Subject: patrol aircraft for our coast stations

We watch fisheries and wildlife along a long, empty coast. Crewed flights cost too much, so we want a fixed-wing unmanned aircraft of 6 m span. It should take off and land on its own wheels from graded strips. We need twelve a year.

It carries our 15 kg camera turret under the belly. The turret is 225 mm across and hangs by a 156 mm neck, with six M5 screws on a 143 mm circle, done up from inside. It needs 28 V, a control lead and a video lead. We also train without it. A patrol is 200 km out, two hours on station and 200 km back, at about 120 km/h. The aircraft must make 400 W at 28 V in flight.

Full of fuel and with the turret on, it must take 3.8 g without a lasting bend, and landings at three times its standing weight. Losing one servo supply must not cost us control in the air. The ground crew must be able to stop the engine and shut off the fuel from outside, clear of the propeller. Expect rain, salt air and strong sun.

Four people lift it, so keep it under 80 kg without fuel or turret. With the wings off, it travels in a box trailer 3.2 m long, 2.4 m wide and 1.3 m high inside. Two people should rig it in half an hour.

We aim at 60,000 euros each, without the turret. A light-metal and plastics shop near us will build it. They have no laminating room, and their router takes pieces up to 2.5 m long. At twelve a year we can't pay for production tooling.

Regards,
Head of air patrol

**Design reasoning**

Positions: x aft from the nose, y from the centre line, z up from the runway, in mm.

**1. What a patrol weighs**
- The patrol lasts 400 / 120 + 2 = 5.3 h. At an assumed 3 litres an hour it burns 16 litres, so the tank holds 20 (15 kg).
- With 65 kg empty and 15 kg of turret, take-off mass is 95 kg. Wing and landing-gear loads are worked at that mass.
- The turret pulls 15 × 9.81 × 3.8 = 560 N on its ring.

**2. Propeller behind, tail above it**
- A propeller in the nose would throw oil and exhaust over the turret. Twin booms would clear a rear propeller, but add two long structures and their joints. One fuselage with a pusher propeller is simpler.
- The 660 mm propeller turns at z 565, so its disc spans z 235 to 895. The elevators reach x 2,615, past the blades, so a low tailplane would be cut. It sits on the fin at z 1,041.
- A ventral fin touches the ground first, at about 8° nose-up.

**3. A twin that hangs**
- The bought 100 cc two-stroke gives 7 kW at 7,000 rpm, or 9.5 N·m, straight to the propeller.
- Its cylinders and plug caps reach 158 mm from the crankshaft. The fuselage is about 134 mm to each side there, so an opposed twin would stick out. The cylinders hang in line below the shaft.
- Four silicone mounts hold it to a 9 mm plywood firewall with a steel heat shield.

**4. A skin without laminating**
- Composite skins are out with this shop, and flat-bent aluminium can't follow the dome. Skins are polycarbonate sheet formed in female moulds: 3.2 mm on the fuselage, 2.45 mm on the wings.
- The fuselage halves stop at x 2,450 and the wing skins are 2,430 mm long, to suit the router. Printed nylon tips and a tail cone finish them.
- The price aim rules out dies, so most frames and ribs are laser-cut 6 and 4 mm plywood, and control surfaces are routed cedar with flat flanks.

**5. Wings that leave for the trailer**
- A one-piece wing is 6 m long. Each wing therefore slides on a 7075 joiner, 18 mm thick and 46 deep, that passes straight through the fuselage. Its top is straight and its lower edge rises with the dihedral.
- The wing outside the root lifts 95 × 9.81 × 3.8 / 2 × 0.9 = 1,590 N, about 1.2 m out: 1.9 kN·m. The worst section lies at y 380, where the joiner is 31.6 mm deep and 60% of that moment remains: 1.14 kN·m / 2,990 mm³ = 380 MPa. Yield is about 470. The wing's own weight, not counted, relieves it.
- A 12 mm drag bar, 128 mm behind, sets incidence and takes fore-and-aft moment. One M6 and one M5 screw hold each wing, and its plug mates blind.

**6. Fuel over the wing**
- The tank lies close to the centre of gravity, so burning fuel hardly moves the balance.
- Two waists slow the surge and straddle two frames, which stop the tank fore and aft. All cells drain to a sump.
- Rotomoulding suits a dozen polyethylene tanks.

**7. Tail loads into metal**
- Full elevator at 120 km/h, at a lift coefficient of 1, gives about 680 Pa × 0.485 m² = 330 N.
- Screws carry it from a block in the tailplane, through four spacers, to a milled plate on the fin's two 7075 spars. The tailplane's thin skins are never clamped.

**8. Legs for rough arrivals**
- Each main leg is a flat 7075 spring, 16 mm thick. At three times standing weight, with 40% of it allowed for each main wheel, a wheel sees 1,120 N, 424 mm from the clamp: 475 N·m / 2,390 mm³ = 199 MPa. Sprung struts would need more machined pieces and bought dampers.
- The nose wheel trails on a fork with an oleo damper, because it also steers. Its load triples from 210 to 630 N, below the 820 N at which it meets its bump stop.

**9. Torque at each surface** (120 km/h, full deflection, estimated hinge moments)

| Axis | Needs, N·m | Servo gives, rated / peak |
|---|---|---|
| Flap | 2.7 | 3.8 / 7.6 |
| Inner aileron | 0.8 | 1.7 / 3.4 |
| Elevator | 0.9 | 1.6 / 3.1 |
| Rudder | 0.6 | 1.7 / 3.4 |
| Steering, standing | 210 N × 0.65 × 0.16 m = 22 | 12.8 / 25.6 |

- The outer ailerons and ventral rudder are smaller and use the same servo as the inner ailerons and rudder.
- Flaps, ailerons and elevators have two metal pin hinges each, so a bending wing or tailplane doesn't bind them.
- Their linkages leave the flaps free to 45° down, the inner ailerons to 28° up, and the outer ailerons and elevators to 32° up. Downward, the servo's arm or its ball socket meets the hatch or the skin at about 32° on the inner ailerons, 36° on the outer ones and 37° on the elevators. The autopilot's limits hold the flaps to 35° down, the ailerons to 20° up and 15° down, and the elevators to 20° each way.

**10. Turret, balance and current**
- A turned ring on a 5 mm floor takes the turret's neck. Without the turret the aircraft is tail-heavy, so six steel plates (3.9 kg) bolt in the nose for training.
- The payload may draw 400 / 28 = 14.3 A, from a 15 A output and socket. Radios, autopilot and engine systems take about 68 W, and servos and lights are allowed 108 W; a battery bears the peaks. With a tenth assumed lost in the converters, that asks for (400 + 68 + 108) / 0.9 = 640 W, so the generator and the power unit are rated at 650 W. At 400 W they would leave the payload 400 × 0.9 − 176 = 184 W.
- Two servo rails feed separate fused boards. Either keeps two ailerons, an elevator and a rudder. Both flaps run from the starboard rail, the port one by a link between the boards. The throttle has a fused feed from each rail, kept apart by diodes. With every servo stalled, the starboard rail carries 31 of its 32 A and the port one 25.
- Looms run along both walls through slots in the frames. Brake cables are tied to the legs.

**Making**
- Formed polycarbonate: fuselage halves, nose and rear covers, rails, keel strips, wing, tailplane and fin skins.
- Laser-cut plate: frames, ribs, spars, floors, fork arms, horns. The main legs are also bent.
- Milled aluminium: joiner, sleeves, carry-through box, tail fittings, bearing blocks.
- Turned: strut, axles, pins, turret ring. Wheels are turned, then milled.
- Printed nylon: centre cover, scoop, tips, fairings, hatches.
- Bought: engine, propeller, servos, avionics, damper, callipers, tyres, bearings, hinges.

**Assembly**
1. Bond rails into the fuselage halves. Build the frames into bays, set them in the port half and close the starboard half.
2. Close fin, tailplane and wings over their spars, then fit servos and surfaces.
3. Bond and screw on the fin, then screw on tailplane, ventral fin and landing gear.
4. Fit engine, brake servo, fuel units and air elbow.
5. Slide in joiner and drag bar, and bond the root fairings in line with them.
6. Fit tank, trim weights, battery and avionics; slide on the wings.
7. Fit tail cone, propeller, engine hatch and covers.

For service, three covers open the back from the nose to x 1,998, and a side hatch reaches plugs and carburettor.

**Check**
- Span 6 m: met, 6.0 m.
- Turret: ring and leads met; the 560 N load is to be tested. The ring's face is 349 mm above the runway, and about 40 mm lower with the nose gear on its bump stop; the turret's height isn't given and must be asked before release. Seen from above, the turret's front edge and the nose tyre's rear edge are 16.5 mm apart at rest. The fork's 144 mm arm brings the tyre 144 × (1 − cos 18°) = 7 mm nearer as it swings through level, which leaves 9.5 mm; the strut bends an estimated 3 mm aft in a hard landing. With the leg 16 mm further aft, the tyre could strike a turret that keeps its full width more than about 140 mm down.
- Flight without turret: to be tested by weighing and balancing; the trim weights' 3.9 kg is the price of the rear engine.
- Patrol and 120 km/h: to be tested; fuel burn is assumed, and the radios' reach at 200 km is unproven.
- 400 W at 28 V: to be tested. The 28 V output gives up to 28 × 15 = 420 W, and the generator's 650 W cover the 640 W that all loads need, but its output at cruising speed and the power unit's cooling are unproven. Against a 400 W set this costs about 0.3 kg and, at an assumed litre for each kWh, 0.25 × 5.3 = 1.3 litres a patrol; the tank holds 4 more than the 16 burnt.
- 3.8 g: to be tested. The joiner stays below yield by about 1.2, a thin margin, so it needs a proof load first. At an assumed lift coefficient of 1.4 the wing reaches 3.8 g only near 190 km/h, where tail loads and hinge moments exceed those worked here for 120 km/h; they need testing too.
- Landing at three times weight: the legs hold, even with all of it on the two main wheels: 95 × 9.81 × 3 / 2 = 1,398 N each gives 248 MPa, against a yield of about 470. Bonded frames and nose gear are to be tested, as is running on a graded strip. The take-off run is still to be worked out, and the strips' length asked.
- One servo supply lost: partly met. Two ailerons, an elevator and a rudder still work, but whether they outweigh the dead ones, wherever those stop, must be tested. Steering is lost with the port rail, and the brakes and flaps with the starboard one. On separate rails, a failure while the flaps move would leave them uneven; on one rail they stop together. The throttle outlives either rail; fed by the port one alone, it would die with it. Both rails come from one power unit, and losing that costs all control: this is missed. A second battery and converter outside that unit must feed one rail and back up the autopilot, at a cost in weight. Their capacity, from the servos' mean draw on the way home, their place and the balance with them are still to be worked out.
- Outside stop: met by the stop switch at x 450, which is 2,540 − 450 = 2,090 mm ahead of the propeller. It cuts only ignition and fuel. Beside the engine controller it would need a much shorter lead, but would be about 690 mm ahead of the propeller, where a hand can still reach the blades. The master switch, 30 mm ahead of it, turns off the power unit's outputs, so the ignition dies and the fuel valve closes, but the brakes may let go too.
- Under 80 kg: met, 65 kg, or 69 with trim weights. That leaves 11 kg for the second battery and converter, which must also be added to the 95 kg behind the load sums.
- Trailer: met. Wings are 2.80 m long; the rest is about 2.65 × 2.07 × 1.08 m, against 3.2 × 2.4 × 1.3 m inside. The wings, 0.36 m wide, stand on edge under the tailplane, in the 0.7 m between wheel and wall on each side.
- Half-hour rigging: to be tested; there are four wing screws.
- Rain, salt, sun: to be tested. Petrol can crack polycarbonate, and where it lies it can also catch fire. So the six bays under the tank, the fuel line's bay and the engine bay each have two 6 mm drains at the low front end, one on each side of the keel; spills must still be wiped off. Bare 7075 must be anodised, blackened steel plated, plywood varnished and the polycarbonate a UV-stabilised grade; the model doesn't specify these yet. The skins are also far less stiff than composite, so flutter needs a ground test.
- 60,000 euros: not costed. Formed sheet, laser-cut plywood and printed fairings serve it, but pieces, labour and the moulds for skins and tank must be priced over the year's twelve before release.
- Steering uses nearly all its servo's peak torque at standstill, so the crew should turn while rolling.

The model that follows doesn't have the second battery and its converter yet. They must be in it before it is released for building.

design.py (build123d, millimetres) builds the pieces and their assembly, and ends with product, the parts list, where each made piece names the folder of its shop programs. Its other words: bodies: what moves as one, the first standing still; joins: how the copies of a body hold; joints: a tree, each at 0 in the pose drawn; loops: pins that close a linkage; couples: gears, screws, belts and cables; rolls: how it runs on the floor; cables: drawn only; order: each copy with the way it comes from, and how far; show: about six seconds of the product at work; along: threaded on before the wire is fixed; yearly: how many are made in a year; spec: the ratings, loads, sizes and flows of such a product; drives: what moves each axis; tools: tool points with their payload; balances: it walks, flies, swims or balances. Part 1 of 5:

FILE: design.py
"""Fixed-wing reconnaissance drone of 6 m span: x runs aft from the nose, y to starboard, z up from the runway."""

import math
from collections import defaultdict
from dataclasses import dataclass
from functools import cache

from build123d import *




def sind(a): return math.sin(math.radians(a))
def cosd(a): return math.cos(math.radians(a))
def tand(a): return math.tan(math.radians(a))


def aim(origin, z, x=None):
    """A place at origin whose z, and x if given, point that way."""
    return Location(Plane(origin, x_dir=x, z_dir=z))


def across(place):
    """The same place on the port side."""
    plane = Plane(place)
    return aim(*((v.X, -v.Y, v.Z) for v in (plane.origin, plane.z_dir, plane.x_dir)))


def sided(place, side):
    return place if side > 0 else across(place)


PORT, STARBOARD = -1, 1
SIDES = {PORT: "Port", STARBOARD: "Starboard"}
UPPER, LOWER = 1, -1
FLIP = Rot(180, 0, 0)
BOND = 0.12  # glue line
RIM = 0.095  # half the glue line between two skins
CLEAR = {3: 3.4, 4: 4.5, 5: 5.5, 6: 6.6, 8: 9}  # clearance holes
PITCH = {3: 0.5, 4: 0.7, 5: 0.8, 6: 1, 8: 1.25, 10: 1.5}
TAPPING_PILOT, WOOD_INSERT, WOOD_PILOT = 2.3, 6.5, 5.5
TIGHT = 0.02  # interference of pins and bearings

# ---- Fuselage. Control rows of its lines: x, half width, keel, crown
LINES = [(13, 0, 369, 369), (13, 26, 339, 401), (53, 55, 331, 447), (136, 84, 331, 519), (252, 114, 334, 576), (401, 132, 336, 613),
         (560, 139, 340, 635), (740, 140, 344, 641), (930, 140, 350, 634), (1120, 140, 354, 623), (1350, 140, 358, 616), (1620, 140, 363, 619),
         (1900, 140, 366, 625), (2150, 138, 370, 632), (2330, 134, 371, 633), (2450, 121, 378, 635), (2506, 94, 406, 630), (2535, 64, 441, 618)]
FULL_SIDE, FULL_CROWN, FULL_KEEL, TUMBLEHOME = 0.085, 0.03, 0.064, 0.09
WALL = 3.2
UNDER_SKIN = Pos(0, 0, -WALL - BOND)
SHELL_END = 2450  # the tail cone is a piece of its own, so that the halves fit the router
COVER_GAP, CONE_GAP = 0.5, 0.3
SEAM_SLOPE = 1.3
NOSE_SEAM, NOSE_COVER = Pos(0, 0, 434) * Rot(0, -SEAM_SLOPE, 0), 1007
REAR_SEAM, REAR_COVER = Pos(1278, 0, 541) * Rot(0, -SEAM_SLOPE, 0), 720
SEAM_KNEE = (NOSE_SEAM * Pos(NOSE_COVER, 0, 0)).position
SEAM_RISE = REAR_SEAM.position - SEAM_KNEE
CENTRE_SEAM, CENTRE_COVER = Pos(SEAM_KNEE) * Rot(0, -math.degrees(math.atan2(SEAM_RISE.Z, SEAM_RISE.X)), 0), SEAM_RISE.length
# each cover's seam, the ends of its rail and its screws along it
COVERS = {"nose": (NOSE_SEAM, (90, NOSE_COVER - 3), [107 + 88.5 * k for k in range(11)]),
          "centre": (CENTRE_SEAM, (5, CENTRE_COVER - 5), [20 + 82 * k for k in range(4)]),
          "rear": (REAR_SEAM, (3, REAR_COVER - 1), [20 + 98 * k for k in range(8)])}
RAIL_WALL, RAIL_HALF, SCREW_ABOVE_SEAM = 4.7, 15, 8
RAIL_SCREWS, SCREW_BELOW_SEAM = {"nose": [], "centre": [233], "rear": [524]}, 10  # through the fuselage into its rails
TAB_SCREW, COVER_TAB, SADDLE_SCREW = (1020, 561), (46, 16), (2227, 546)  # x and z
SCOOP_X, SCOOP_WALL = 1532, 2.5
SCOOP = [(0, 79, 618, 692), (105, 79, 606, 685), (225, 74, 592, 668), (345, 56, 590, 646), (440, 26, 596, 622)]  # aft of the mouth, half width, floor, top
SCOOP_LIP = 9
AIR_PORT = (1795, 98, 70, 34)  # opening under the scoop, inside the elbow's mouth: x, length, width, corner

# ---- Frames and floors
PLY, TRAY = 6, 3
FRAMES = {"Nose": (190, 420), "Battery": (464, 425), "Payload front": (616, 430), "Payload rear": (882, 430), "Tank": (1000, 461),
          "Wing front": (1202, 461), "Wing rear": (1230.7, 461), "Gear front": (1449, 461), "Gear rear": (1543, 461), "Shelf": (1690, 461)}  # front face, top
COVER_FRAME_X, FIREWALL_X, FIREWALL, SHIELD, CONE_FRAME_X = 2002, 2235, 9, 0.5, SHELL_END + CONE_GAP - PLY
ENGINE_BAY_X = FIREWALL_X + FIREWALL + SHIELD
LOOM_Y, LOOM_Z, LOOM_SLOT, CHEEK_Y, CHEEK_TOP, AERIAL_WAY_Z = 123, 478, (12, 24, 5.5), 111, 497, 436
TAB = 60
BATTERY_FLOOR_Z, BATTERY_FLOOR_HALF = 362, 60
PAYLOAD_FLOOR_Z, PAYLOAD_FLOOR, PAYLOAD_FLOOR_HALF = 376, 5, 96
SHELF_Z, SHELF_HALF = 400, 96
TURRET_X, TURRET_NECK, TURRET_BORE, TURRET_FLANGE, TURRET_FACE_Z = 785, 156, 130, 186, 349
TURRET_BOLTS, FLANGE_BOLTS, TURRET_OPENING = 143, 172, TURRET_NECK + 2
BAY_X, DECK_Z, DECK, DAMPER, DAMPERS = 752, 430 + BOND, 4, 15, [(x, y) for x in (640, 864) for y in (-92, 92)]
TRAY_Z = DECK_Z + DECK + DAMPER
BOARD_X, BOARD_SIZE, BOARD_HOLES, STANDOFF = 829, (78, 84), [(x, y) for x in (-34, 34) for y in (-37, 37)], 10
BOARDS = {side: aim((BOARD_X, side * (BOARD_SIZE[0] / 2 + 2), TRAY_Z + STANDOFF), (0, 0, 1), (0, 1, 0)) for side in SIDES}
BOARD_PLUGS = {"supply": (0, 33), "autopilot": (0, -35), "steering": (-30, 21), "wing": (-31, -9), "tail": (31, -9), "flaps": (0, 12)}
TANK_X, TANK_LENGTH, TANK_HALF, TANK_TOP, TANK_WALL, TANK_SHOULDER, TANK_CORNER = 895, 794, 107, 603, 3, 70, 12  # holds 20 litres and room for them to swell
TANK_FLOOR_Z, TANK_FLOOR = 461 + BOND, 2
TANK_Z = TANK_FLOOR_Z + TANK_FLOOR
# Two waists part the tank into three cells that slow the fuel's surge, and straddle two frames that stop the tank fore and aft. All cells drain into the sump
WAISTS, WAIST, WAIST_NECK, WAIST_DRAFT, WAIST_EDGE, STOP_Y = ("Wing front", "Gear front"), 8, 15, 2, 7, 80
SUMP_X, SUMP, SUMP_CORNER, SUMP_BLEND = 1115, (130, 150, 70), 20, 4
FILLER_X, LEVEL_X, PICK_UP_X, TANK_STRAPS, STRAP = 955, 1090, 1148, (1024, 1600), (25, 1)
TANK_VENT = aim((920, 26, TANK_TOP), (0, 0, 1), (-1, 0, 0))
TANK_OUTLET, TANK_INLET = (aim((TANK_X + TANK_LENGTH, y, z), (1, 0, 0)) for y, z in ((0, TANK_Z + 24), (30, 540)))
BATTERY_X, BATTERY = 272, (130, 2 * BATTERY_FLOOR_HALF, 80)
# Air enters the belly under the power unit, passes it and the radios, and a fan drives it out through the payload floor
INLETS, INLET_D = [(372 + 18 * k, y) for k in range(4) for y in (26, 44)], 12
FAN_AT, FAN, FAN_BORE, FAN_SCREWS, FAN_OUTLET = (656, -52), (60, 15), 56, [(x, y) for x in (-25, 25) for y in (-25, 25)], 50
FAN_PLACE = Pos(*FAN_AT, PAYLOAD_FLOOR_Z + PAYLOAD_FLOOR)
# The trim weights stand in for the turret and come out when it is fitted. With the tank full or empty they hold the centre of gravity
# near x = 1345: 40 mm ahead of the neutral point, which the large tailplane sets far back, and with a sixth of the weight on the nose wheel.
TRIM_WEIGHT, TRIM_WEIGHTS, TRIM_Z, TRIM_BOLTS = (120, 70, 10), 6, 395, (-35, 35)
DUCT_D, DUCT_WALL, DUCT_Z, DUCT_BEND, DUCT_EARS = 80, 1.5, 455, 135, 53
DUCT_SLEEVE, DUCT_SLEEVE_LAP = (75, 76.9, 36), 20  # bore, outside and length, and how far it lies in the air tube
CONE_SCREWS = [(y, z) for y in (-60, 60) for z in (420, 594)]
KEEL_STRIP, KEEL_STRIP_HALF = 2, 18
KEEL_BLOCK, VENTRAL_SCREWS, VENTRAL_CABLE_X = (2165, 2290, 37, 386), [(x, y) for x in (2180, 2275) for y in (-27, 27)], 2208
# Leaked fuel and rain leave the bays under the tank, the fuel line's bay and the engine bay at their low front ends, on both sides of the keel.
# Two pairs lie further aft, clear of the turret and of the whip aerial
DRAINS = [(FRAMES[name][0] + PLY + (28 if name in ("Payload rear", "Wing rear") else 8), KEEL_STRIP_HALF + 7)
          for name in ("Payload rear", "Tank", "Wing front", "Wing rear", "Gear front", "Gear rear", "Shelf")]  # x and y
DRAINS, DRAIN_D = [*DRAINS, (ENGINE_BAY_X + 8, KEEL_BLOCK[2] + 7)], 6
SIDE_FITTINGS = {"Master switch": (420, 405, 6), "Fuel coupling": (1760, 505, 8), "Stop switch": (450, 405, 6)}  # to starboard: x, z, thread
BELLY = {"Crank aerial": (1062, 0), "Whip aerial": (1249, 25), "Blade aerial": (1591, 0), "Video aerial": (1798, 0), "Height sensor": (945, 0), "Vent nipple": (920, 45)}

# bought boxes on flanges: what it is, its place, length, width and height, grams, and its plugs
ON_NOSE, ON_TRAY, ON_SHELF = BATTERY_FLOOR_Z + TRAY, TRAY_Z + TRAY, SHELF_Z + TRAY
UNITS = {
    "Power unit": ("generator power unit 650 W with charger, telemetry and separate battery-backed outputs: 28 V 15 A, 12 V 5 A, twice 8.4 V 32 A, twice 8.4 V 5 A",
                   Pos(402, 0, ON_NOSE) * Rot(0, 0, 90), (90, 96, 50), 1300,
                   {"battery": (0, 34), "generator": (34, -34), "port rail": (-12, -34), "starboard rail": (12, -34), "command": (-34, -34), "video": (34, -12),
                    "avionics": (0, -12), "engine": (-34, -12), "payload": (34, 10), "fan": (-34, 10), "master": (34, 34)}),
    "Autopilot": ("autopilot with inertial, compass and pressure sensors and payload port, 8.4 V 6 W", Pos(726, 0, ON_TRAY), (76, 60, 26), 380,
                  {"supply": (-28, -20), "gnss": (-28, 0), "payload": (-28, 20), "command": (-8, -20), "video": (-8, 20), "engine": (10, -20), "height": (10, 20),
                   "port board": (28, -8), "starboard board": (28, 8), "pitot": (28, 22), "static": (28, -22)}),
    "GNSS receiver": ("satellite receiver with patch aerial, 5 V 1 W", Pos(651, 0, ON_TRAY) * Rot(0, 0, 90), (44, 42, 18), 120, {"data": (0, 12)}),
    "Command radio": ("command radio 12 V 15 W", Pos(706, -62, ON_TRAY), (84, 48, 24), 420, {"supply": (-32, 0), "data": (12, 14), "aerial": (32, -14), "spare": (0, -14)}),
    "Video radio": ("video radio with two inputs, 12 V 25 W", Pos(706, 62, ON_TRAY), (84, 48, 24), 420,
                    {"supply": (-32, 0), "data": (12, -14), "aerial": (32, 14), "spare": (0, 14), "payload": (-16, 14)}),
    "Payload socket": ("keyed payload socket 28 V 15 A with control and video contacts, flange mount", Pos(650, 60, PAYLOAD_FLOOR_Z + PAYLOAD_FLOOR) * Rot(0, 0, 90), (48, 20, 8), 60,
                       {"supply": (16, 0), "control": (0, 0), "video": (-16, 0)}),
    "Ignition unit": ("twin capacitor ignition 8.4 V 8 W with speed output", Pos(1790, -66, ON_SHELF), (70, 46, 24), 260, {"supply": (-25, 0), "sensor": (0, 12), "front plug": (24, 10), "rear plug": (24, -10)}),
    "Engine controller": ("engine controller 8.4 V 1 W with fused relay outputs for ignition, pump and valve, and inputs for speed, two head temperatures and fuel level",
                          Pos(1850, 0, ON_SHELF) * Rot(0, 0, 90), (60, 50, 18), 120,
                          {"supply": (-21, 16), "data": (-7, 16), "level": (7, 16), "valve": (21, 16), "ignition": (-21, 0), "stop switch": (21, 0),
                           "front head": (-21, -16), "rear head": (-7, -16), "pump": (21, -16)}),
    "Tail junction": ("junction block of two separate halves, 7.5 A a contact, with seven keyed sockets and a diode from each half to the throttle's, flange mount", Pos(1915, -72, ON_SHELF), (84, 40, 16), 110,
                      {"port loom": (-32, -8), "starboard loom": (-32, 10), "brake": (-12, 10), "fin": (-10, -8), "rudder": (8, 10), "throttle": (30, 10), "ventral": (30, -8)}),
}
EAR, EAR_HOLE, PLUG = 10, 5, (8, 5)
FUEL_Y, FUEL_Z = 68, ON_SHELF + 17
FUEL_LINE = {"Fuel valve": ("solenoid fuel shut-off valve 8.4 V 3 W, closed without current, for 4 mm hose", 1800, 20, 22, 90), "Fuel filter": ("fuel filter 40 micron for 4 mm hose", 1860, 30, 26, 60),
             "Fuel pump": ("fuel pump 8.4 V 6 W with regulator", 1940, 56, 30, 220)}  # what it is, x, length, diameter, grams
BRAKE_SERVO = aim((1735, 0, ON_SHELF + 17), (0, 0, 1), (1, 0, 0))
BRAKE_WIRE_Z, ADJUSTER_Y, ADJUSTER = BRAKE_SERVO.position.Z + 4, {PORT: 18, STARBOARD: 32}, (-12, 18)  # an adjuster's ends, from the shelf frame's front

# ---- Engine and propeller. The thrust line lies close under the crown, so the cylinders hang in line below it
THRUST_Z, ISOLATOR, ENGINE_LENGTH = 565, (25, 20), 276
ENGINE = aim((ENGINE_BAY_X + ISOLATOR[1], 0, THRUST_Z), (0, 0, 1), (1, 0, 0))
ENGINE_MOUNTS = [(y, z) for y in (-40, 40) for z in (15, -65)]  # four M6 on an 80 mm square
CYLINDERS, THROTTLE_Y, THROTTLE_ARM, THROTTLE_IDLE = (58, 146), 70, 22, 40
THROTTLE_SERVO = aim((ENGINE_BAY_X + 15.5, THROTTLE_Y, THRUST_Z - 65), (1, 0, 0), (0, 0, -1))
FIREWALL_WAYS = {"plugs": (-62, 412), "sensor": (-72, 560), "fuel": (104, 520), "generator": (98, 470)}
WAY_D, FIN_WAY_D = 18, 15
ENGINE_HATCH, HATCH_LEDGE, HATCH_LAP, HATCH_FRAME, HATCH_EDGE = (2344, 484, 176, 168, 20), 17, 8, 8, 7  # to starboard, for the plugs, needles and throttle link: x, z, length, height, corner
PROP_D, PROP_PITCH, PROP_HUB, PROP_BOLTS, PROP_PILOT, BLADE_DIP = 660, 460, (52, 30), 34, 10, 17  # six M5 round a 10 mm pilot
PROP = aim((ENGINE.position.X + ENGINE_LENGTH, 0, THRUST_Z), (1, 0, 0), (0, -cosd(BLADE_DIP), -sind(BLADE_DIP)))
BLADE = [(20, 34, 0.8), (70, 40, 0.45), (130, 52, 0.2), (200, 52, 0.13), (270, 41, 0.1), (315, 26, 0.09), (PROP_D / 2, 12, 0.1)]  # radius, chord, thickness ratio
SPINNER_R, SPINNER_LENGTH, SPINNER_WALL, BACKPLATE, BACKPLATE_RIM, PRESSURE_PLATE = 58, 124, 2.5, 3, 9, 4
SPINNER_SCREWS = [Rot(0, 0, a) * aim((SPINNER_R, 0, 5), (1, 0, 0)) for a in (60, 120, 240, 300)]


# ---- Flying surfaces. In a panel x runs aft from the rear spar's back, y along the span, z through the thickness
@dataclass(frozen=True, eq=False)
class Panel:
    place: Location
    root: float  # chord at y = 0
    taper: float  # chord lost a millimetre of span
    thick: float
    camber: float
    cove: float  # share of the chord ahead of the control surfaces
    wall: float
    both: bool = False  # it spans both sides

    def chord(self, y):
        return self.root - self.taper * (abs(y) if self.both else y)

    def unit(self, t):
        """The aerofoil of chord 1: t runs from -1 at the lower trailing edge over 0 at the nose to 1."""
        u = t * t
        half = 5 * self.thick * (0.2969 * abs(t) - 0.126 * u - 0.3516 * u ** 2 + 0.2843 * u ** 3 - 0.1015 * u ** 4)  # NACA four-digit thickness
        return u - self.cove, math.copysign(half, t) + 6.75 * self.camber * u * (1 - u) ** 2

    def outward(self, t):
        (x0, z0), (x1, z1) = self.unit(t - 1e-5), self.unit(t + 1e-5)
        run = math.hypot(x1 - x0, z1 - z0)
        return (z0 - z1) / run, (x1 - x0) / run

    def point(self, t, y, inset=0):
        (x, z), (nx, nz) = self.unit(t), self.outward(t)
        inset *= math.hypot(1, self.taper * (x * nx + z * nz))
        return x * self.chord(y) - inset * nx, y, z * self.chord(y) - inset * nz

    def find(self, x, y, face, inset=0):
        return face * solve(lambda t: self.point(face * t, y, inset)[0] - x, 0, 1)

    def height(self, x, y, face, inset=0):
        return self.point(self.find(x, y, face, inset), y, inset)[2]

    def on_skin(self, x, y, face):
        """A place on the outside, with z along its normal."""
        t = self.find(x, y, face)
        nx, nz = self.outward(t)
        return aim(self.point(t, y), (nx, 0, nz), (abs(nz), 0, -nx * face))

    @cache
    def wedge(self):
        """A control surface at chord 1: nose radius, flank length, half angle, slope of the lower flank, and where that leaves the nose."""
        top, bottom = (self.unit(face * math.sqrt(self.cove))[1] for face in (UPPER, LOWER))
        r = 0.47 * (top - bottom)
        x, z = HINGE_GAP + r, (top + bottom) / 2
        length = math.hypot(1 - self.cove - x, z)
        half = math.degrees(math.asin((r - TRAILING_EDGE / 2) / length))
        slope = half - math.degrees(math.asin(z / length))
        return r, length * cosd(half), half, slope, (x + r * sind(slope), z - r * cosd(slope))

    def axes(self, origin, slope):
        ahead = (Vector(0, self.root / self.taper, 0) - origin).normalized()
        up = Vector(cosd(slope), 0, sind(slope)).cross(ahead)
        return aim(origin, up, ahead.cross(up))

    @cache
    def flank(self):
        """A control surface's own axes: z = 0 is its flat lower flank."""
        *_, slope, (x, z) = self.wedge()
        return self.axes(Vector(x, 0, z) * self.root, slope)

    @cache
    def hinge(self):
        return self.axes((self.flank() * Pos(0, 0, self.wedge()[0] * self.root)).position, 0)


def solve(f, low, high):
    """Where the rising function f passes zero."""
    for _ in range(26):
        middle = (low + high) / 2
        low, high = (low, middle) if f(middle) > 0 else (middle, high)
    return middle


HINGE_GAP, TRAILING_EDGE = 0.005, 0.009  # shares of the chord
DIHEDRAL, COVE_SWEEP, COVE_X, WING_Z = 3.8, 2.65, 1384, 408
SPAN = Pos(0, 0, WING_Z) * Rot(DIHEDRAL, 0, 0)
WING = Panel(SPAN * Pos(COVE_X, 0, 0) * Rot(0, 0, COVE_SWEEP), 372, 0.0735, 0.17, 0.028, 0.72, 2.45)
WING_ROOT, WING_END, WING_TIP = 215, 2645, 3012  # the tip is a piece of its own from 2645, so that the skins fit the router
FAIRING = [(WING_ROOT - 0.3, 0), (178, 0), (164, 3), (153, 10), (95, 11)]  # station, flare
SPAR_X, SPAR, SPAR_FROM, SPAR_TO = 1203, 10, 218.5, 2624
SPAR_SLOTS, WIDE_SLOTS = [730 + 110 * k for k in range(17)], (1100, 2000)
RIB, RIBS, ROOT_RIB, SPIGOT, WIRE_X = 4, (450, 1000, 1400, 1800, 2100, 2440), 10, 14, 1178
JOINER_X, JOINER, JOINER_BOTTOM, JOINER_TOP, JOINER_REACH, JOINER_EDGE, PLAY = SPAR_X + SPAR / 2 + 0.15, 18, 408, 454, 620, -10.8, 0.15
SLEEVE_TO, SLEEVE_BACK, SLEEVE_BOTTOM, SLEEVE_TOP = 655, 22.5, -15.8, (36.5, 33)
SLEEVE_SCREWS, RETAINER_Y, BOX_HALF, BOX_BOTTOM = [(400, 27.5), (500, 24), (600, 20), (640, -5)], 600, 122, 400
LOCK_Z = (JOINER_BOTTOM + JOINER_TOP) / 2
ROOT_PLUG, PLUG_D, PLUG_NOSE = (WIRE_X, 430), 22, 16
# The joiner takes the wings' lift. The drag bar behind it sets their incidence and takes the fore-and-aft moment, by a screw in each wing's lug
DRAG_BAR, DRAG_D, DRAG_HALF, DRAG_FLOAT = (1345, 427), 12, 256, 2  # x and z, diameter, half length, play fore and aft in the fairings
DRAG_LUG, DRAG_LUG_LENGTH, DRAG_SCREW_Y = 22, 32, 241
RETAINER = SPAN * Pos(JOINER_X + JOINER / 2, RETAINER_Y, SLEEVE_BOTTOM) * FLIP  # near the joiner's tip, where it is hardly bent

TAILPLANE = Panel(Pos(2520, 0, 1041), 340, 0.205, 0.12, 0, 0.72, 1.5, True)
TAIL_END, TAIL_TIP, TAIL_SPAR_X, TAIL_SPAR, TAIL_RIBS, TAIL_WIRE_Y, TAIL_BLOCK_HALF = 1005, 1037, -80, 4, (200, 720), 265, 24
TAIL_SCREWS, TAIL_DOWELS, TAIL_PLUG_X, BEACON_X = [(x, y) for x in (2315, 2375) for y in (-13, 13)], [(2280, 13), (2410, -10)], 2345, 2404
TAIL_BLOCK_X, TAIL_BLOCK, TAIL_BOLT_Y, TAIL_THREAD, TAIL_SPACER_D, TAIL_PLUG_D, TAIL_SOCKET_D = 2305, 20, 16, 14, 12, 14, 20
TAIL_SEAT_Z = TAILPLANE.place.position.Z + TAIL_BLOCK / 2
FIN_RAKE, FIN_Z, FIN_TOP, FIN_PLATE = 3.3, 637, 1001, 8
FIN = Panel(aim((2372, 0, FIN_Z), (0, -1, 0), (cosd(FIN_RAKE), 0, -sind(FIN_RAKE))), 401, 0.37, 0.105, 0, 0.72, 1.95)
FIN_UPRIGHT = aim((0, 0, FIN_Z), (0, -1, 0), (1, 0, 0))
FIN_SPAR, FIN_FOOT, FIN_FOOT_Z, FIN_SCREWS, FIN_WIRE_X, FIN_WIRE_Z = 6, 30, 525, [(y, z) for y in (-8, 8) for z in (536, 594)], 2221, 745
FIN_SPAR_X = FIREWALL_X - FIN_SPAR / 2
LUG_LENGTH, LUG_DEPTH, FRONT_LUG_HALF, REAR_LUG_HALF = 12, 41, (10.2, 11.2), 6.5  # the top plate's two lugs
FRONT_LUG_SCREWS, REAR_LUG_SCREWS, ARCH_SCREW = (995, 967), (355, 332), -20  # heights on the spar; stations on the rear spar
FIN_SIDE_SCREW, SUNK_HEAD = (FIREWALL_X + LUG_LENGTH / 2, 988), 8.96
CROWN_HOLES = [(FIN_SPAR_X, 38), (2368, 25)]
PROBES, PROBE_TIP_X, PROBE_BACK_X, PROBE_D = (953, 980), 2056, 2252, 6
CAP = [(2187, 13, 1034), (2205, 18, 1042), (2245, 22, 1050), (2305, 23, 1054), (2390, 21, 1042), (2470, 5, 1036)]  # x, half width, top
CAMERA_Z, CAMERA_D, CAMERA_WIRE_Z = 1021, 20, 1016
VENTRAL_RAKE, VENTRAL_Z, VENTRAL_FLANGE_Z = 7, 372, 365
VENTRAL = Panel(aim((2396, 0, VENTRAL_Z), (0, 1, 0), (cosd(VENTRAL_RAKE), 0, sind(VENTRAL_RAKE))), 330, 0.49, 0.1, 0, 0.79, 2.4)
VENTRAL_TIP = [(160, 1), (185, 0.96), (202, 0.89), (217, 0.78), (228, 0.65), (238, 0.45), (244, 0.25)]  # station, share of the chord kept


@dataclass(frozen=True)
class Servo:
    name: str
    rating: str
    length: float
    width: float
    depth: float  # from the arm's face to the bottom
    lugs: float  # from the arm's face to the lugs' underside
    holes: tuple
    offset: float  # from the shaft to the middle of the case
    arm: float
    grams: float
    torque: float  # N m
    speed: float  # degrees a second
    thread: int = 3  # in its arm, which is as thick; the linkage grows with it


SMALL = Servo("Small servo", "sealed brushless servo 15 mm, steel gears, 8.4 V 2.4 N m, 3.2 A stalled, with arm", 35.5, 15, 39, 15.5, ((-21.5, 0), (21.5, 0)), 9, 22, 48, 2.4, 450)
LARGE = Servo("Large servo", "sealed brushless servo 20 mm, steel gears, 8.4 V 5.5 N m, 4.9 A stalled, with arm", 40, 20, 44, 17, tuple((x, y) for x in (-24, 24) for y in (-5, 5)), 10, 25, 85, 5.5, 300)
STEERING = Servo("Steering servo", "sealed brushless servo 30 mm, steel gears and overload clutch, 8.4 V 16 N m, 8.5 A stalled, with arm", 65, 30, 70, 26,
                 tuple((x, y) for x in (-36.5, 36.5) for y in (-9, 9)), 16, 30, 320, 16, 180, 5)
ARM, LUG, LUG_REACH, LINK_OFFSET, HORN_EYE, HORN_TAB, HINGE_PLAY = 3, 2.5, 7.5, 4.5, (-2, -20), (5, 25, 7), 0.15


@dataclass(frozen=True)
class PinHinge:
    name: str
    rating: str
    d: float  # of its shanks
    fixed: float  # from the pin to each shank's end
    moving: float


LIGHT_HINGE = PinHinge("Hinge", "all-metal pin hinge, 4.5 mm shanks of 7075, 3 mm steel pin", 4.5, 44, 20)
FLAP_HINGE = PinHinge("Flap hinge", "all-metal pin hinge, 6 mm shanks of 7075, 4 mm steel pin", 6, 50, 32)


@dataclass(frozen=True, eq=False)
class Control:
    """A control surface and the servo bay ahead of it."""
    panel: Panel
    ends: tuple  # stations
    hinges: tuple
    link: float  # station of the arm and horn
    servo_x: float
    travel: tuple  # up and down from neutral, short of the linkage's dead centre and of the horn's meeting the skin; the arm's slot may end it sooner
    servo: Servo = SMALL
    way: int = 1  # the shaft points to the tip, or to the root
    drawn: float = 0
    skew: tuple = (0, 0)  # of the two ends, degrees
    ledge: float = 9  # depth of the hatch's frame
    pin_hinge: PinHinge = LIGHT_HINGE


# Flaps, ailerons and elevators hang on two hinges each, so that they don't bind when the panel bends; each shank runs through the spar into a rib
CONTROLS = {
    "flap": Control(WING, (WING_ROOT + 2, 1210), RIBS[:2], 840, -62, (0, 45), LARGE, drawn=20, pin_hinge=FLAP_HINGE),
    "inner aileron": Control(WING, (1213, 1950), RIBS[2:4], 1640, -42, (-28, 40)),
    "outer aileron": Control(WING, (1953, WING_END - 2), RIBS[4:], 2300, -38, (-32, 40)),
    "elevator": Control(TAILPLANE, (3, TAIL_END - 2), TAIL_RIBS, 353, -42, (-32, 45)),
    "rudder": Control(FIN, (3.5, 362), (115, 210, 315), 26, -62, (-25, 25), way=-1, skew=(FIN_RAKE, FIN_RAKE), ledge=14),
    "ventral rudder": Control(VENTRAL, (8, 244), (90, 180), 22, -66, (-25, 25), way=-1, skew=(VENTRAL_RAKE, -32)),
}

# ---- Landing gear. Wheels have their axle along their own z
TYRE_R, TYRE_WIDTH, RIM_R, BED_R, DISH_R, HUB_HALF, WEB_HALF, BOSS_R, SPOKE_BOLTS = 76, 50, 50, 44, 41, 22, 5, 18, 47
WHEEL_BEARING, STRUT_BEARING = (12, 28, 8, 17.1), (17, 35, 10, 22.8)  # 6001 and 6003: bore, outside, width, inner ring
STRUT_RAKE, STRUT_D, STRUT_BORE, STRUT_FOOT, STRUT_SHOULDER, STRUT_TOP = 18, 20, 10, -220, 24, 151
PIVOT, DAMPER_X, NOSE_AXLE_X, COLLAR_Z, COLLAR, BLOCK_PIN_Z = (-8, -231), 32, 136, -17, 18, -205
NOSE = Pos(522, 0, TYRE_R + NOSE_AXLE_X * sind(STRUT_RAKE) - PIVOT[1] * cosd(STRUT_RAKE)) * Rot(0, STRUT_RAKE, 0)
BLOCK_X, BLOCK_HALF, BLOCK_Z, COLLAR_R, CLEVIS_HALF, CLEVIS_PIN = (-22, 16), 16, (-242, -190), 15, 10, 8
FORK_HALF, FORK_ARM, FORK_DEPTH, STUB_D, FORK_PIN_D, BUSH_D, EYE = 30, 8, 20, 8, 12, 15, 10
PLATE_X, PLATE, PLATE_TOP, BEARING_BLOCK, UPPER_BLOCK_Z = 26, 8, 138, 16, 134
BLOCK_EAR, BLOCK_EAR_HALF, BLOCK_SCREW_Y, BLOCK_DOWEL_Y, DOWEL = 8, 38, 32, 15, (4, 16)
TILLER_Z, TILLER, TILLER_HALF, TILLER_ARM, TILLER_SLIT, TILLER_BOLT = 136, 14, 15, 48, 2, 5.1  # its bolt lies above the covers' rails, where a key reaches it
STEERING_SERVO = aim((STEERING.arm - TILLER_ARM, 66, TILLER_Z + TILLER), (0, 0, 1), (0, 1, 0))
MOUNT, MOUNT_Z, MOUNT_THREAD = 10, TILLER_Z + TILLER - STEERING.lugs - 10, 13
MOUNT_SCREWS = [(y, MOUNT_Z + MOUNT / 2) for y in (58, 106)]
WEB, WEB_Y, WEB_SCREWS, WEB_TENON, WEB_THREAD = 8, 44, (27, 85), (352, 368), 10  # thickness, middle, screws' heights on the plate, tenon's foot and top
MAIN_X, TRACK_HALF, BRACKET_FACE, LEG_Z, LEG_FROM = 1499, 478, 46, 384, 6
LEG, LEG_FLAT, LEG_RADIUS, LEG_SLOPE, LEG_RUN, LEG_WIDTH = 16, 70, 128, 45, 320, (56, 40)
LEG_SCREWS, FOOT_SCREWS, TIES = [(12, y) for y in (-15, 15)], (11, 33), (108, 183, 253)
CLAMP, CLAMP_AT, CLAMP_SCREWS = (20, 84, 15), 48, (-35, 35)  # a bar holds the leg where it is bent most, so that it has no hole there
LEG_PLACE = Pos(MAIN_X, LEG_FROM, LEG_Z) * Rot(0, 0, 90)
LEG_KNEE = Pos(LEG_FLAT, 0, -LEG_RADIUS) * Rot(0, LEG_SLOPE, 0) * Pos(0, 0, LEG_RADIUS)  # on the underside, x down the leg
BRACKET = Pos(MAIN_X, TRACK_HALF - BRACKET_FACE, TYRE_R) * Rot(0, 0, 90)
FOOT = BRACKET.inverse() * LEG_PLACE * LEG_KNEE * Pos(LEG_RUN, 0, 0)
BRACKET_BOSS, BRACKET_HALF, BRACKET_TOP, BRACKET_PAD, CALLIPER_SCREWS = 31, 24, 32, (44, 14), [(-11, y) for y in (-18, 18)]
DISC_R, DISC, DISC_Z, CALLIPER_Z, GEAR_PLATE, GEAR_PLATE_HALF = 52, 2, -36, 46, 15, 64
GEAR_SCREWS, BRAKE_WAY_X = [(y, LEG_Z - GEAR_PLATE / 2) for y in (-42, 0, 42)], MAIN_X + 60
SPACER_D, SPACER, AXLE_THREAD, AXLE_RELIEF, AXLE_SHOULDER, AXLE_COLLAR, AXLE_SHANK = 16, FORK_HALF - HUB_HALF, 17, 3.85, 8.5, 10, 15


# ---- The hull's surface
def hull_point(s, turn, inset=0):
    """A point of the fuselage: s counts the rows, turn runs from the crown down the starboard side."""
    if inset:
        p = Vector(hull_point(s, turn))
        return tuple(p - (Vector(hull_point(s + 1e-4, turn)) - p).cross(Vector(hull_point(s, turn + 1e-4)) - p).normalized() * inset)
    k = min(int(s), len(LINES) - 2)
    t, c = s - k, math.cos(turn)
    before, after = ([2 * a - b for a, b in zip(LINES[i], LINES[j])] for i, j in ((0, 1), (-1, -2)))
    rows = [before, *LINES, after][k:k + 4]
    weights = ((1 - t) ** 3, 3 * t ** 3 - 6 * t * t + 4, 3 * (t + t * t - t ** 3) + 1, t ** 3)  # cubic B-spline
    x, half, keel, crown = (sum(w * row[j] for w, row in zip(weights, rows)) / 6 for j in range(4))
    full = (FULL_SIDE * (1 - c * c) + FULL_CROWN * c * (c + 1) / 2 + FULL_KEEL * c * (c - 1) / 2) * math.tanh(x / 250)
    y = half * (math.sin(turn) + full * math.sin(3 * turn)) / (1 - full) * (1 - TUMBLEHOME * c)
    return x, y, (keel + crown) / 2 + (crown - keel) / 2 * (c - full * math.cos(3 * turn)) / (1 - full)


def on_hull(x, z=None, y=None, face=LOWER):
    """A place on the outside with z along its normal: on the starboard side at height z, or on the belly or back at y."""
    s = solve(lambda s: hull_point(s, 0)[0] - x, 0, len(LINES) - 1)
    if z is not None:
        turn = solve(lambda a: z - hull_point(s, a)[2], 0, math.pi)
    else:
        base = math.pi * (face == LOWER)
        turn = base + face * solve(lambda a: hull_point(s, base + face * a)[1] - y, -1.2, 1.2)
    point = Vector(hull_point(s, turn))
    normal = point - Vector(hull_point(s, turn, 1))
    return aim(point, normal, Vector(1, 0, 0) - normal * normal.X)


@cache
def hull(inset=0, start=90):
    """The fuselage as one solid, less inset all round; its sections start so many degrees from the crown."""
    rings, steps = [], [0.15, 0.4, 0.7, 1, 1.35, 1.7, *(2 + k / 2 for k in range(2 * len(LINES) - 5))]
    for s in steps:
        points = [hull_point(s, math.radians(start) + k * math.pi / 16, inset) for k in range(32)]
        if s in (steps[0], steps[-1]):
            x = sum(p[0] for p in points) / 32
            points = [(x, y, z) for _, y, z in points]
        rings.append(Wire([Edge.make_spline(points, periodic=True, parameters=list(range(33)))]))
    return Solid.make_loft(rings)


def hull_outline(place, thickness, inset=WALL + BOND):
    """The largest plate of that thickness which fits inside the hull, standing on the XY plane of place."""
    origin, normal, back, faces = place.position, Plane(place).z_dir, place.inverse(), []
    for depth in (0, thickness):
        turns = [(k + 0.5) * math.pi / 28 for k in range(28)]
        spots = [hull_point(solve(lambda s: (Vector(hull_point(s, a, inset)) - origin).dot(normal) - depth, 1, len(LINES) - 1), a, inset) for a in turns]
        faces.append([(back * Pos(p)).position for p in spots])
    near, half = faces[0], []
    for k, (a, b) in enumerate(zip(*faces)):
        run = near[min(k + 1, 27)] - near[max(k - 1, 0)]
        p = b if (b - a).dot(Vector(-run.Y, run.X)) < 0 else a
        half.append((p.X, p.Y))
    return Face(Wire([Edge.make_spline(half + [(-x, y) for x, y in reversed(half)], periodic=True)]))


def station(x):
    """A frame's axes: its x to starboard, its y up, its thickness aft from x."""
    return aim((x, 0, 0), (1, 0, 0), (0, 1, 0))


@cache
def cover_screws(cover, side):
    seam, _, spots = COVERS[cover]
    return [sided(on_hull(p.X, z=p.Z), side) for p in ((seam * Pos(x, 0, SCREW_ABOVE_SEAM)).position for x in spots)]


@cache
def rail_screws(cover, side):
    return [sided(on_hull(p.X, z=p.Z), side) for p in ((COVERS[cover][0] * Pos(x, 0, -SCREW_BELOW_SEAM)).position for x in RAIL_SCREWS[cover])]


def side_screw(spot, side):
    return sided(on_hull(spot[0], z=spot[1]), side)


def belly_place(name):
    x, y = BELLY[name]
    return on_hull(x, y=y)


def side_place(name):
    x, z, _ = SIDE_FITTINGS[name]
    return on_hull(x, z=z)


def root_place(x, z):
    """Where a line across the aircraft meets the wing's root face; z points outboard."""
    y = solve(lambda y: (WING.place.inverse() * Pos(x, y, z)).position.Y - WING_ROOT, 0, 400)
    return aim((x, y, z), (0, 1, 0), (1, 0, 0))


def spar_in_wing(x, y):
    """The wing's own x, at station y, of the plane that lies x aft of the nose."""
    return (x - COVE_X) / cosd(COVE_SWEEP) + y * tand(COVE_SWEEP)


def bay_place(c):
    """On the lower skin under the servo's middle, in the plane of the arm's face; y lies along the hinge."""
    y = c.link - c.way * c.servo.depth / 2
    spot = (c.panel.hinge().inverse() * Pos(c.servo_x, y, c.panel.height(c.servo_x, y, LOWER))).position
    nx, nz = c.panel.outward(c.panel.find(c.servo_x, y, LOWER))
    return c.panel.hinge() * Pos(spot.X, c.link, spot.Z) * Rot(0, -math.degrees(math.atan2(nx, -nz)), 0)


def servo_place(c):
    return bay_place(c) * aim((-c.servo.offset, 0, c.panel.wall + 1 + c.servo.width / 2), (0, c.way, 0), (1, 0, 0))


def horn_place(c):
    r, _, _, slope, _ = c.panel.wedge()
    y = c.link - c.way * ARM / 2
    return c.panel.hinge() * Pos(0, y, 0) * Rot(0, -slope, 0) * Pos(0, 0, -r * c.panel.chord(y))


def hatch_size(c):
    """The hatch's middle in its bay, its width along the chord and its length along the span."""
    return c.way * (3 - c.servo.depth) / 2, c.servo.length + 2 * LUG_REACH + 2, c.servo.depth + 30


def hatch_screws(c):
    middle, width, length = hatch_size(c)
    spots = [(bay_place(c) * Pos(x * (width / 2 - 7), middle + y * (length / 2 - 5), 0)).position for x in (-1, 1) for y in (-1, 1)]
    return [c.panel.on_skin(p.X, p.Y, LOWER) for p in spots]


def hatch_opening(c):
    """The cut in the skin: its middle, turn, width and length."""
    middle, width, length = hatch_size(c)
    centre, way = (bay_place(c) * Pos(0, middle, 1)).position, Plane(bay_place(c)).y_dir
    return centre.X, centre.Y, -math.degrees(math.atan2(way.X, way.Y)), width + 0.8, length + 0.6


def lug_holes(servo, place):
    return [place * Pos(servo.offset + x, y, -servo.lugs) for x, y in servo.holes]


def unit_holes(name):
    _, place, (length, _, _), _, _ = UNITS[name]
    return [place * Pos(k * (length / 2 + EAR_HOLE), 0, 0) for k in (-1, 1)]


def fuel_holes(name):
    _, x, _, d, _ = FUEL_LINE[name]
    return [Pos(x, FUEL_Y + k * (d / 2 + EAR_HOLE), ON_SHELF) for k in (-1, 1)]


def circle_of(d, count, start=0):
    return [(d / 2 * cosd(start + 360 * k / count), d / 2 * sind(start + 360 * k / count)) for k in range(count)]


# ---- Features that many pieces share; each works on the part or sketch being built
TOP, BOTTOM = (Align.CENTER, Align.CENTER, Align.MAX), (Align.CENTER, Align.CENTER, Align.MIN)


def rods(places, d, low, high, mode=Mode.ADD):
    """Cylinders along each place's z, from low to high."""
    with Locations(*(place * Pos(0, 0, low) for place in places)):
        Cylinder(d / 2, high - low, align=BOTTOM, mode=mode)


def holes(places, d, depth, above=2):
    rods(places, d, -depth, above, Mode.SUBTRACT)


def blind_holes(places, d, depth):
    drill = turned([(0, 0), (d / 2, 0), (d / 2, -depth), (0, -depth - d / 2 / tand(59))])
    add([place * drill for place in places], mode=Mode.SUBTRACT)


def blind_threads(places, d, depth):
    """Tapped holes, with the tap drill's run-out and point under the thread."""
    core, end = (d - PITCH[d]) / 2, depth + 2 * PITCH[d]
    tap = turned([(0, 0), (d / 2, 0), (d / 2, -depth), (core, -depth), (core, -end), (0, -end - core / tand(59))])
    add([place * tap for place in places], mode=Mode.SUBTRACT)


def block(x, y, z, place=Location(), mode=Mode.ADD):
    """A box between the given limits."""
    with Locations(place * Pos(x[0], y[0], z[0])):
        Box(x[1] - x[0], y[1] - y[0], z[1] - z[0], align=Align.MIN, mode=mode)


def dots(spots, d):
    with Locations(*spots):
        Circle(d / 2, mode=Mode.SUBTRACT)


def window(spots, width, height, radius=0, mode=Mode.SUBTRACT):
    with Locations(*spots):
        RectangleRounded(width, height, radius, mode=mode) if radius else Rectangle(width, height, mode=mode)


def shape(points, radius=0):
    """A face with straight sides, counter-clockwise, and round corners if given."""
    area = sum(a[0] * b[1] - a[1] * b[0] for a, b in zip(points, [*points[1:], points[0]]))
    face = Face(Wire.make_polygon(points if area > 0 else points[::-1]))
    return face.fillet_2d(radius, face.vertices()) if radius else face


def turned(profile):
    """A round piece about z from its half section of (radius, z)."""
    with BuildPart() as part:
        with BuildSketch(Plane.XZ):
            add(shape(profile))
        revolve(axis=Axis.Z)
    return part.part


def handed(part, side):
    return part if side > 0 else mirror(part, Plane.XZ, mode=Mode.PRIVATE)


def moved(place, part):
    """The part built anew at that place."""
    return Part([place * solid for solid in part.solids()])


def aerofoil(panel, y, inset=0, back=None, keep=1, about=0):
    """The section at station y from the nose back to that share of the chord; keep shrinks it about x = about."""
    end = math.sqrt(back or panel.cove + 0.08)
    points = [panel.point(end * k / 16, y, inset) for k in range(-16, 17)]
    points = [(about + (x - about) * keep, y, z * keep) for x, y, z in points]
    return Wire([Edge.make_spline(points, parameters=list(range(33))), Edge.make_line(points[-1], points[0])])


def panel_body(panel, stations, inset=0, back=None):
    return Solid.make_loft([aerofoil(panel, y, inset, back) for y in stations], ruled=True)


def web_outline(panel, axes, x, thickness, stations):
    """The lower and the upper edge, as (y, z), of a spar that stands at x in those axes between the skins."""
    back, edges = panel.place.inverse() * axes, []
    for face in (LOWER, UPPER):
        spots = [[(back * Pos(x + k * thickness / 2, y, 0)).position for k in (-1, 1)] for y in stations]
        edges.append([(y, face * min(face * panel.height(p.X, p.Y, face, panel.wall + BOND) for p in pair)) for y, pair in zip(stations, spots)])
    return edges


def spread(first, last, count):
    return [first + (last - first) * k / (count - 1) for k in range(count)]


# ---- Fuselage skin
def shell_holes(side):
    """The drilled holes of a fuselage half: place, diameter and depth. Those on the centre line lie half in each."""
    up, out = (0, 0, 1), (0, side, 0)
    drilled = [(NOSE * Pos(0, 0, -8) * FLIP, STRUT_D + 4, 30)]
    drilled += [(aim((x, 0, 636), up), d, 16) for x, d in CROWN_HOLES]
    drilled += [(aim((JOINER_X + JOINER / 2, side * 145, LOCK_Z), out), 52, 26), *((aim((x, side * 145, z), out), 16, 20) for x, z in (ROOT_PLUG, DRAG_BAR))]
    drilled += [(aim((BRAKE_WAY_X, side * 135, 392), out), 12, 50), (Pos(VENTRAL_CABLE_X, 0, 366) * FLIP, 10, 12)]
    drilled += [(Pos(x, y, 366) * FLIP, CLEAR[5], 14) for x, y in VENTRAL_SCREWS if y * side > 0]
    drilled += [(belly_place(name) * Pos(0, 0, 1), CLEAR[6], 6) for name, (_, y) in BELLY.items() if y * side >= 0]
    drilled += [(place * Pos(0, 0, 1), CLEAR[3], 6) for cover in COVERS for place in rail_screws(cover, side)]
    drilled += [(on_hull(x, y=side * y) * Pos(0, 0, 1), INLET_D, 6) for x, y in INLETS]
    drilled += [(on_hull(x, y=side * y) * Pos(0, 0, 1), DRAIN_D, 6) for x, y in DRAINS]
    if side == PORT:
        return drilled + [(side_screw(SADDLE_SCREW, side) * Pos(0, 0, 1), CLEAR[3], 6), (Pos(*FAN_AT, 340) * FLIP, FAN_OUTLET, 20)]
    return drilled + [(side_place(name) * Pos(0, 0, 1), CLEAR[d], 6) for name, (*_, d) in SIDE_FITTINGS.items()]


def hatchway():
    """The edge of the opening that the three covers close, seen from the side."""
    corners = [NOSE_SEAM * Pos(-20, 0, 0), CENTRE_SEAM, REAR_SEAM, REAR_SEAM * Pos(REAR_COVER, 0, 0), REAR_SEAM * Pos(REAR_COVER, 0, 110)]
    return [(c.position.X, c.position.Z) for c in corners]


LEG_SLOT = (MAIN_X, LEG_Z + LEG / 2 - 2.5, LEG_WIDTH[0] + 5, LEG + 9, 5.5)  # x, z, length, height, corner


@cache
def half_shell():
    with BuildPart() as part:
        add(hull())
        block((0, SHELL_END), (-200, -RIM), (300, 700), mode=Mode.INTERSECT)
        with BuildSketch(Plane.XZ):
            add(shape([*hatchway(), (-20, 700)]))
            window([LEG_SLOT[:2]], *LEG_SLOT[2:], mode=Mode.ADD)
        extrude(amount=200, both=True, mode=Mode.SUBTRACT)
        add(hull(WALL), mode=Mode.SUBTRACT)
        holes([Pos(TURRET_X, 0, 340) * FLIP], TURRET_OPENING, 30)
    return part.part


def engine_hatch_outline(grow=0):
    x, z, length, height, corner = ENGINE_HATCH
    return Plane.XZ * Pos(x, z) * shape([(k * (length / 2 + grow), j * (height / 2 + grow)) for k, j in ((-1, -1), (1, -1), (1, 1), (-1, 1))], corner + grow)


def engine_hatch_screws(side=STARBOARD):
    x, z, length, height, _ = ENGINE_HATCH
    along, up = length / 2 - HATCH_EDGE, height / 2 - HATCH_EDGE
    spots = [(x + k * (along - 2 * HATCH_EDGE), z + way * up) for k in (-1, 0, 1) for way in (-1, 1)] + [(x + k * along, z + way * up / 3) for k in (-1, 1) for way in (-1, 1)]
    return [sided(on_hull(x, z=z), side) for x, z in spots]


def hull_patch(outline, outer, inner):
    """The port side's wall between two depths, within an outline that is seen from the side."""
    with BuildPart() as part:
        add(hull(outer))
        extrude(outline, amount=200, dir=(0, -1, 0), mode=Mode.INTERSECT)
        add(hull(inner), mode=Mode.SUBTRACT)
    return part.part


def make_engine_hatch():
    with BuildPart() as part:
        add(hull_patch(engine_hatch_outline(-COVER_GAP), 0, WALL))
        holes(engine_hatch_screws(PORT), CLEAR[3], WALL + 1)
    return handed(part.part, PORT)


def make_engine_hatch_frame():
    """Bonded inside the opening's edge, which it stiffens under the fin."""
    with BuildPart() as part:
        add(hull_patch(engine_hatch_outline(HATCH_LAP), WALL + BOND, WALL + BOND + HATCH_FRAME))
        extrude(engine_hatch_outline(-HATCH_LEDGE), amount=200, dir=(0, -1, 0), mode=Mode.SUBTRACT)
        block((FIREWALL_X, SHELL_END), (-92, 0), (300, 450), mode=Mode.SUBTRACT)  # no feather edge where it runs out on the belly
        holes([place * UNDER_SKIN for place in engine_hatch_screws(PORT)], 4, HATCH_FRAME + 1)  # M3 inserts
    return handed(part.part, PORT)


def make_fuselage_half(side):
    half = handed(half_shell(), -side)
    with BuildPart() as part:
        add(half)
        add([place * Solid.make_cylinder(d / 2, depth, Plane.XY.offset(-depth)) for place, d, depth in shell_holes(side)], mode=Mode.SUBTRACT)
        if side == STARBOARD:
            extrude(engine_hatch_outline(), amount=200, dir=(0, 1, 0), mode=Mode.SUBTRACT)
    return part.part


def cover_holes(cover):
    return [COVERS[cover][0].inverse() * place for side in SIDES for place in cover_screws(cover, side)]


def make_nose_cover():
    """The dome; it stands on its seam."""
    with BuildPart() as part:
        add(NOSE_SEAM.inverse() * hull())
        block((0, NOSE_COVER - COVER_GAP), (-200, 200), (COVER_GAP, 300), mode=Mode.INTERSECT)
        add(NOSE_SEAM.inverse() * hull(WALL), mode=Mode.SUBTRACT)
        holes(cover_holes("nose"), CLEAR[3], WALL + 1)
    return part.part


def make_centre_cover():
    back = CENTRE_SEAM.inverse()
    with BuildPart() as part:
        add(back * hull(0, 180))
        with BuildSketch(Plane.XZ):
            corners = [NOSE_SEAM * Pos(NOSE_COVER, 0, COVER_GAP), REAR_SEAM * Pos(0, 0, COVER_GAP), REAR_SEAM * Pos(0, 0, 150), NOSE_SEAM * Pos(NOSE_COVER, 0, 250)]
            add(shape([((back * c).position.X, (back * c).position.Z) for c in corners]))
        extrude(amount=200, both=True, mode=Mode.INTERSECT)
        add(back * hull(WALL, 180), mode=Mode.SUBTRACT)
        holes([*cover_holes("centre"), *(back * side_screw(TAB_SCREW, side) for side in SIDES)], CLEAR[3], WALL + 1)
    return part.part


def make_cover_tab(side):
    """Bonded inside the dome's rear edge."""
    (x, z), (length, height) = TAB_SCREW, COVER_TAB
    with BuildSketch(Plane.XZ) as outline:
        window([(x + (height - length) / 2, z)], length, height, 4, Mode.ADD)
    with BuildPart() as part:
        add(hull_patch(outline.sketch, WALL + BOND, WALL + BOND + RAIL_WALL))
        holes([side_screw(TAB_SCREW, PORT) * UNDER_SKIN], 4, RAIL_WALL + 1)  # M3 insert
    return handed(part.part, -side)


def air_port():
    with BuildSketch() as port:
        window([(AIR_PORT[0] - REAR_SEAM.position.X, 0)], *AIR_PORT[1:], Mode.ADD)
    return port.face()


def make_rear_cover():
    with BuildPart() as part:
        add(REAR_SEAM.inverse() * hull())
        block((COVER_GAP, REAR_COVER - COVER_GAP), (-200, 200), (COVER_GAP, 300), mode=Mode.INTERSECT)
        add(REAR_SEAM.inverse() * hull(WALL), mode=Mode.SUBTRACT)
        extrude(air_port(), amount=200, mode=Mode.SUBTRACT)
        holes(cover_holes("rear"), CLEAR[3], WALL + 1)
    return part.part


def rail_holes(cover, side):
    return [COVERS[cover][0].inverse() * place * UNDER_SKIN for place in cover_screws(cover, side) + rail_screws(cover, side)]


@cache
def port_rail(cover):
    seam, ends, _ = COVERS[cover]
    with BuildPart() as part:
        add(seam.inverse() * hull(WALL + BOND))
        block(ends, (-200, 0), (-RAIL_HALF, RAIL_HALF), mode=Mode.INTERSECT)
        add(seam.inverse() * hull(WALL + BOND + RAIL_WALL), mode=Mode.SUBTRACT)
        holes(rail_holes(cover, PORT), 4, RAIL_WALL + 1)  # M3 inserts
    return part.part


def make_rail(cover, side):
    """Bonded inside the opening's edge; the cover's screws go into it."""
    return handed(port_rail(cover), -side)

def scoop_body(inset):
    rings = []
    for k, (x, half, floor, top) in enumerate(SCOOP):
        half, waist = half - inset, floor + SCOOP_LIP
        x += SCOOP_X - inset * (k in (0, len(SCOOP) - 1))
        ends = [(x, -half, waist), (x, half, waist)]
        arches = [Edge.make_spline([ends[0], *((x, -half * cosd(a), waist + rise * sind(a)) for a in range(15, 180, 15)), ends[1]],
                                   [(0, 0, rise * math.pi / 12), (0, 0, -rise * math.pi / 12)], parameters=list(range(13)), scale=False)
                  for rise in (top - inset - waist, inset - SCOOP_LIP)]
        rings.append(Wire(arches))
    return Solid.make_loft(rings)


SCOOP_AXES = Pos(SCOOP_X, 0, 600) * Rot(0, 42, 0)  # slanted, to fit the powder bed


def make_scoop():
    lip = [(7, 0), (11, 10), (34, 30), (67, 50), (106, 66), (126, 72), (170, 72)]  # the floor ends in a step, just before it would run out on the cover
    with BuildPart() as part:
        add(scoop_body(0))
        add(scoop_body(SCOOP_WALL), mode=Mode.SUBTRACT)
        add(extrude(Pos(SCOOP_X, 0, 590) * shape(lip + [(x, -y) for x, y in lip[:0:-1]]), amount=34, mode=Mode.PRIVATE), mode=Mode.SUBTRACT)
        add(hull(-BOND), mode=Mode.SUBTRACT)
    return moved(SCOOP_AXES.inverse(), part.part)


def cone_ring(outline):
    """The ring that joins the tail cone to the fuselage, with a lobe at each screw."""
    with BuildSketch() as ring:
        add(outline)
        add(hull_outline(station(CONE_FRAME_X), PLY, WALL + 10), mode=Mode.SUBTRACT)
        window([(y, z + math.copysign(16, z - 500)) for y, z in CONE_SCREWS], 17, 49, 8.4, Mode.ADD)
        add(outline, mode=Mode.INTERSECT)
    return ring.sketch


CONE_FLANGE = 5


def make_tail_cone():
    """Open at its end: the cooling air and the exhaust leave there."""
    seats = [station(SHELL_END + CONE_FLANGE) * Pos(y, z) for y, z in CONE_SCREWS]
    with BuildPart() as part:
        add(hull())
        block((SHELL_END + CONE_GAP, hull_point(len(LINES) - 1, 0)[0] - 4), (-200, 200), (300, 700), mode=Mode.INTERSECT)
        add(hull(WALL), mode=Mode.SUBTRACT)
        extrude(station(SHELL_END + CONE_GAP) * cone_ring(hull_outline(station(SHELL_END + CONE_GAP), CONE_FLANGE, 1)), amount=CONE_FLANGE - CONE_GAP, dir=(1, 0, 0))
        rods(seats, 8, 0, 90, Mode.SUBTRACT)
        holes(seats, CLEAR[4], CONE_FLANGE + 1)
    return part.part


# ---- Frames, floors and trays
def truss(low, high, count=5, pitch=40):
    """Triangular lightening holes across a frame."""
    for k in range(count):
        y, tip, base = (k - count // 2) * pitch, *((low - 6, high) if k % 2 == 0 else (high + 6, low))
        add(shape([(y, tip), (y + pitch - 11, base), (y - pitch + 11, base)], 5), mode=Mode.SUBTRACT)


def tab_slot(z, thickness):
    height = max(thickness + 0.2, 4.6)  # the laser's narrowest slot in a frame
    window([(0, z - 0.1 + height / 2)], TAB + 0.2, height)


def make_frame(name):
    x, top = FRAMES[name]
    with BuildPart() as part:
        with BuildSketch():
            add(hull_outline(station(x), PLY))
            if x > FRAMES["Tank"][0]:  # cheeks beside the tank carry the looms
                window([(0, top + 200)], 2 * (STOP_Y if name in WAISTS else CHEEK_Y), 400)
                window([(0, CHEEK_TOP + 200)], 400, 400)
                window([(-LOOM_Y, LOOM_Z), (LOOM_Y, LOOM_Z)], *LOOM_SLOT)
            else:
                window([(0, top + 200)], 400, 400)
            if name == "Nose":
                tab_slot(BATTERY_FLOOR_Z, TRAY)
                dots([(y, TRIM_Z) for y in TRIM_BOLTS], CLEAR[6])
            elif name == "Battery":
                tab_slot(BATTERY_FLOOR_Z, TRAY)
                window([(side * WEB_Y, sum(WEB_TENON) / 2) for side in SIDES], WEB + 0.2, WEB_TENON[1] - WEB_TENON[0] + 0.2)
                truss(381, top - 11)
            elif name.startswith("Payload"):
                tab_slot(PAYLOAD_FLOOR_Z, PAYLOAD_FLOOR)
                truss(391, top - 10)
            elif name == "Tank":
                window([(-CHEEK_Y - 30, top), (CHEEK_Y + 30, top)], 60, 48)  # clears the rails
                truss(374, top - 14)
            elif name.startswith("Wing"):
                window([(-48, 383), (48, 383)], 44, 16, 7.5)
                if name == "Wing rear":
                    dots([(0, LOCK_Z)], CLEAR[6])
            elif name.startswith("Gear"):
                window([(-54, 426), (54, 426)], 72, 44, 16)
                dots([(0, AERIAL_WAY_Z)], FIN_WAY_D)
                dots(GEAR_SCREWS, CLEAR[5])
            else:
                tab_slot(SHELF_Z, TRAY)
                window([(-46, 432)], 92, 34, 12)
                window([(76, 432)], 52, 34, 12)
                dots([(y, BRAKE_WIRE_Z) for y in ADJUSTER_Y.values()], CLEAR[6])
        extrude(amount=PLY)
    return part.part


def make_cover_frame():
    with BuildPart() as part:
        with BuildSketch():
            add(hull_outline(station(COVER_FRAME_X), PLY))
            tab_slot(SHELF_Z, TRAY)
            dots([(0, DUCT_Z)], DUCT_D + 0.2)
            dots([(-DUCT_EARS, DUCT_Z), (DUCT_EARS, DUCT_Z)], WOOD_PILOT)
            dots([(y, THRUST_Z + z) for y, z in ENGINE_MOUNTS if z < 0], 18)  # a driver's way to the lower engine screws
            window([(0, 565)], 160, 66, 28)
            window([(-91, 466), (91, 466)], 54, 104, 14)
        extrude(amount=PLY)
    return part.part


def firewall_outline(x, thickness):
    with BuildSketch() as sketch:
        add(hull_outline(station(x), thickness))
        dots([(0, DUCT_Z)], DUCT_D + 0.2)
        dots([(y, THRUST_Z + z) for y, z in ENGINE_MOUNTS], CLEAR[6])
        dots(FIN_SCREWS, CLEAR[5])
        dots(list(FIREWALL_WAYS.values()), WAY_D)
        window([(THROTTLE_Y, THROTTLE_SERVO.position.Z - SMALL.offset)], SMALL.width + 0.6, SMALL.length + 0.5)
        window([(0, KEEL_BLOCK[3] - 20)], 2 * KEEL_BLOCK[2] + 0.4, 40.4)
        dots([(p.position.Y, p.position.Z) for p in lug_holes(SMALL, THROTTLE_SERVO)], CLEAR[3])
    return sketch.sketch


def make_firewall():
    with BuildPart() as part:
        extrude(firewall_outline(FIREWALL_X, FIREWALL), amount=FIREWALL, dir=(0, 0, 1))
    return part.part


def make_heat_shield():
    with BuildPart() as part:
        extrude(firewall_outline(FIREWALL_X + FIREWALL, SHIELD), amount=SHIELD, dir=(0, 0, 1))
    return part.part


ARCH = FIN.place * aim((0, 0, 0), (1, 0, 0), (0, 0, -1))


def make_fin_arch():
    """Stands over the crankcase, behind the foot of the fin's rear spar."""
    crank = THRUST_Z - FIN_Z
    with BuildPart() as part:
        with BuildSketch():
            add(hull_outline(ARCH, PLY))
            window([(0, crank - 182)], 400, 400)
            window([(0, crank)], 124, 78, 14)
            dots([(0, ARCH_SCREW)], CLEAR[5])
        extrude(amount=PLY)
    return part.part


def make_cone_frame():
    with BuildPart() as part:
        with BuildSketch():
            add(cone_ring(hull_outline(station(CONE_FRAME_X), PLY, WALL + BOND + 0.02)))
            dots(CONE_SCREWS, WOOD_PILOT)
        extrude(amount=PLY)
    return part.part
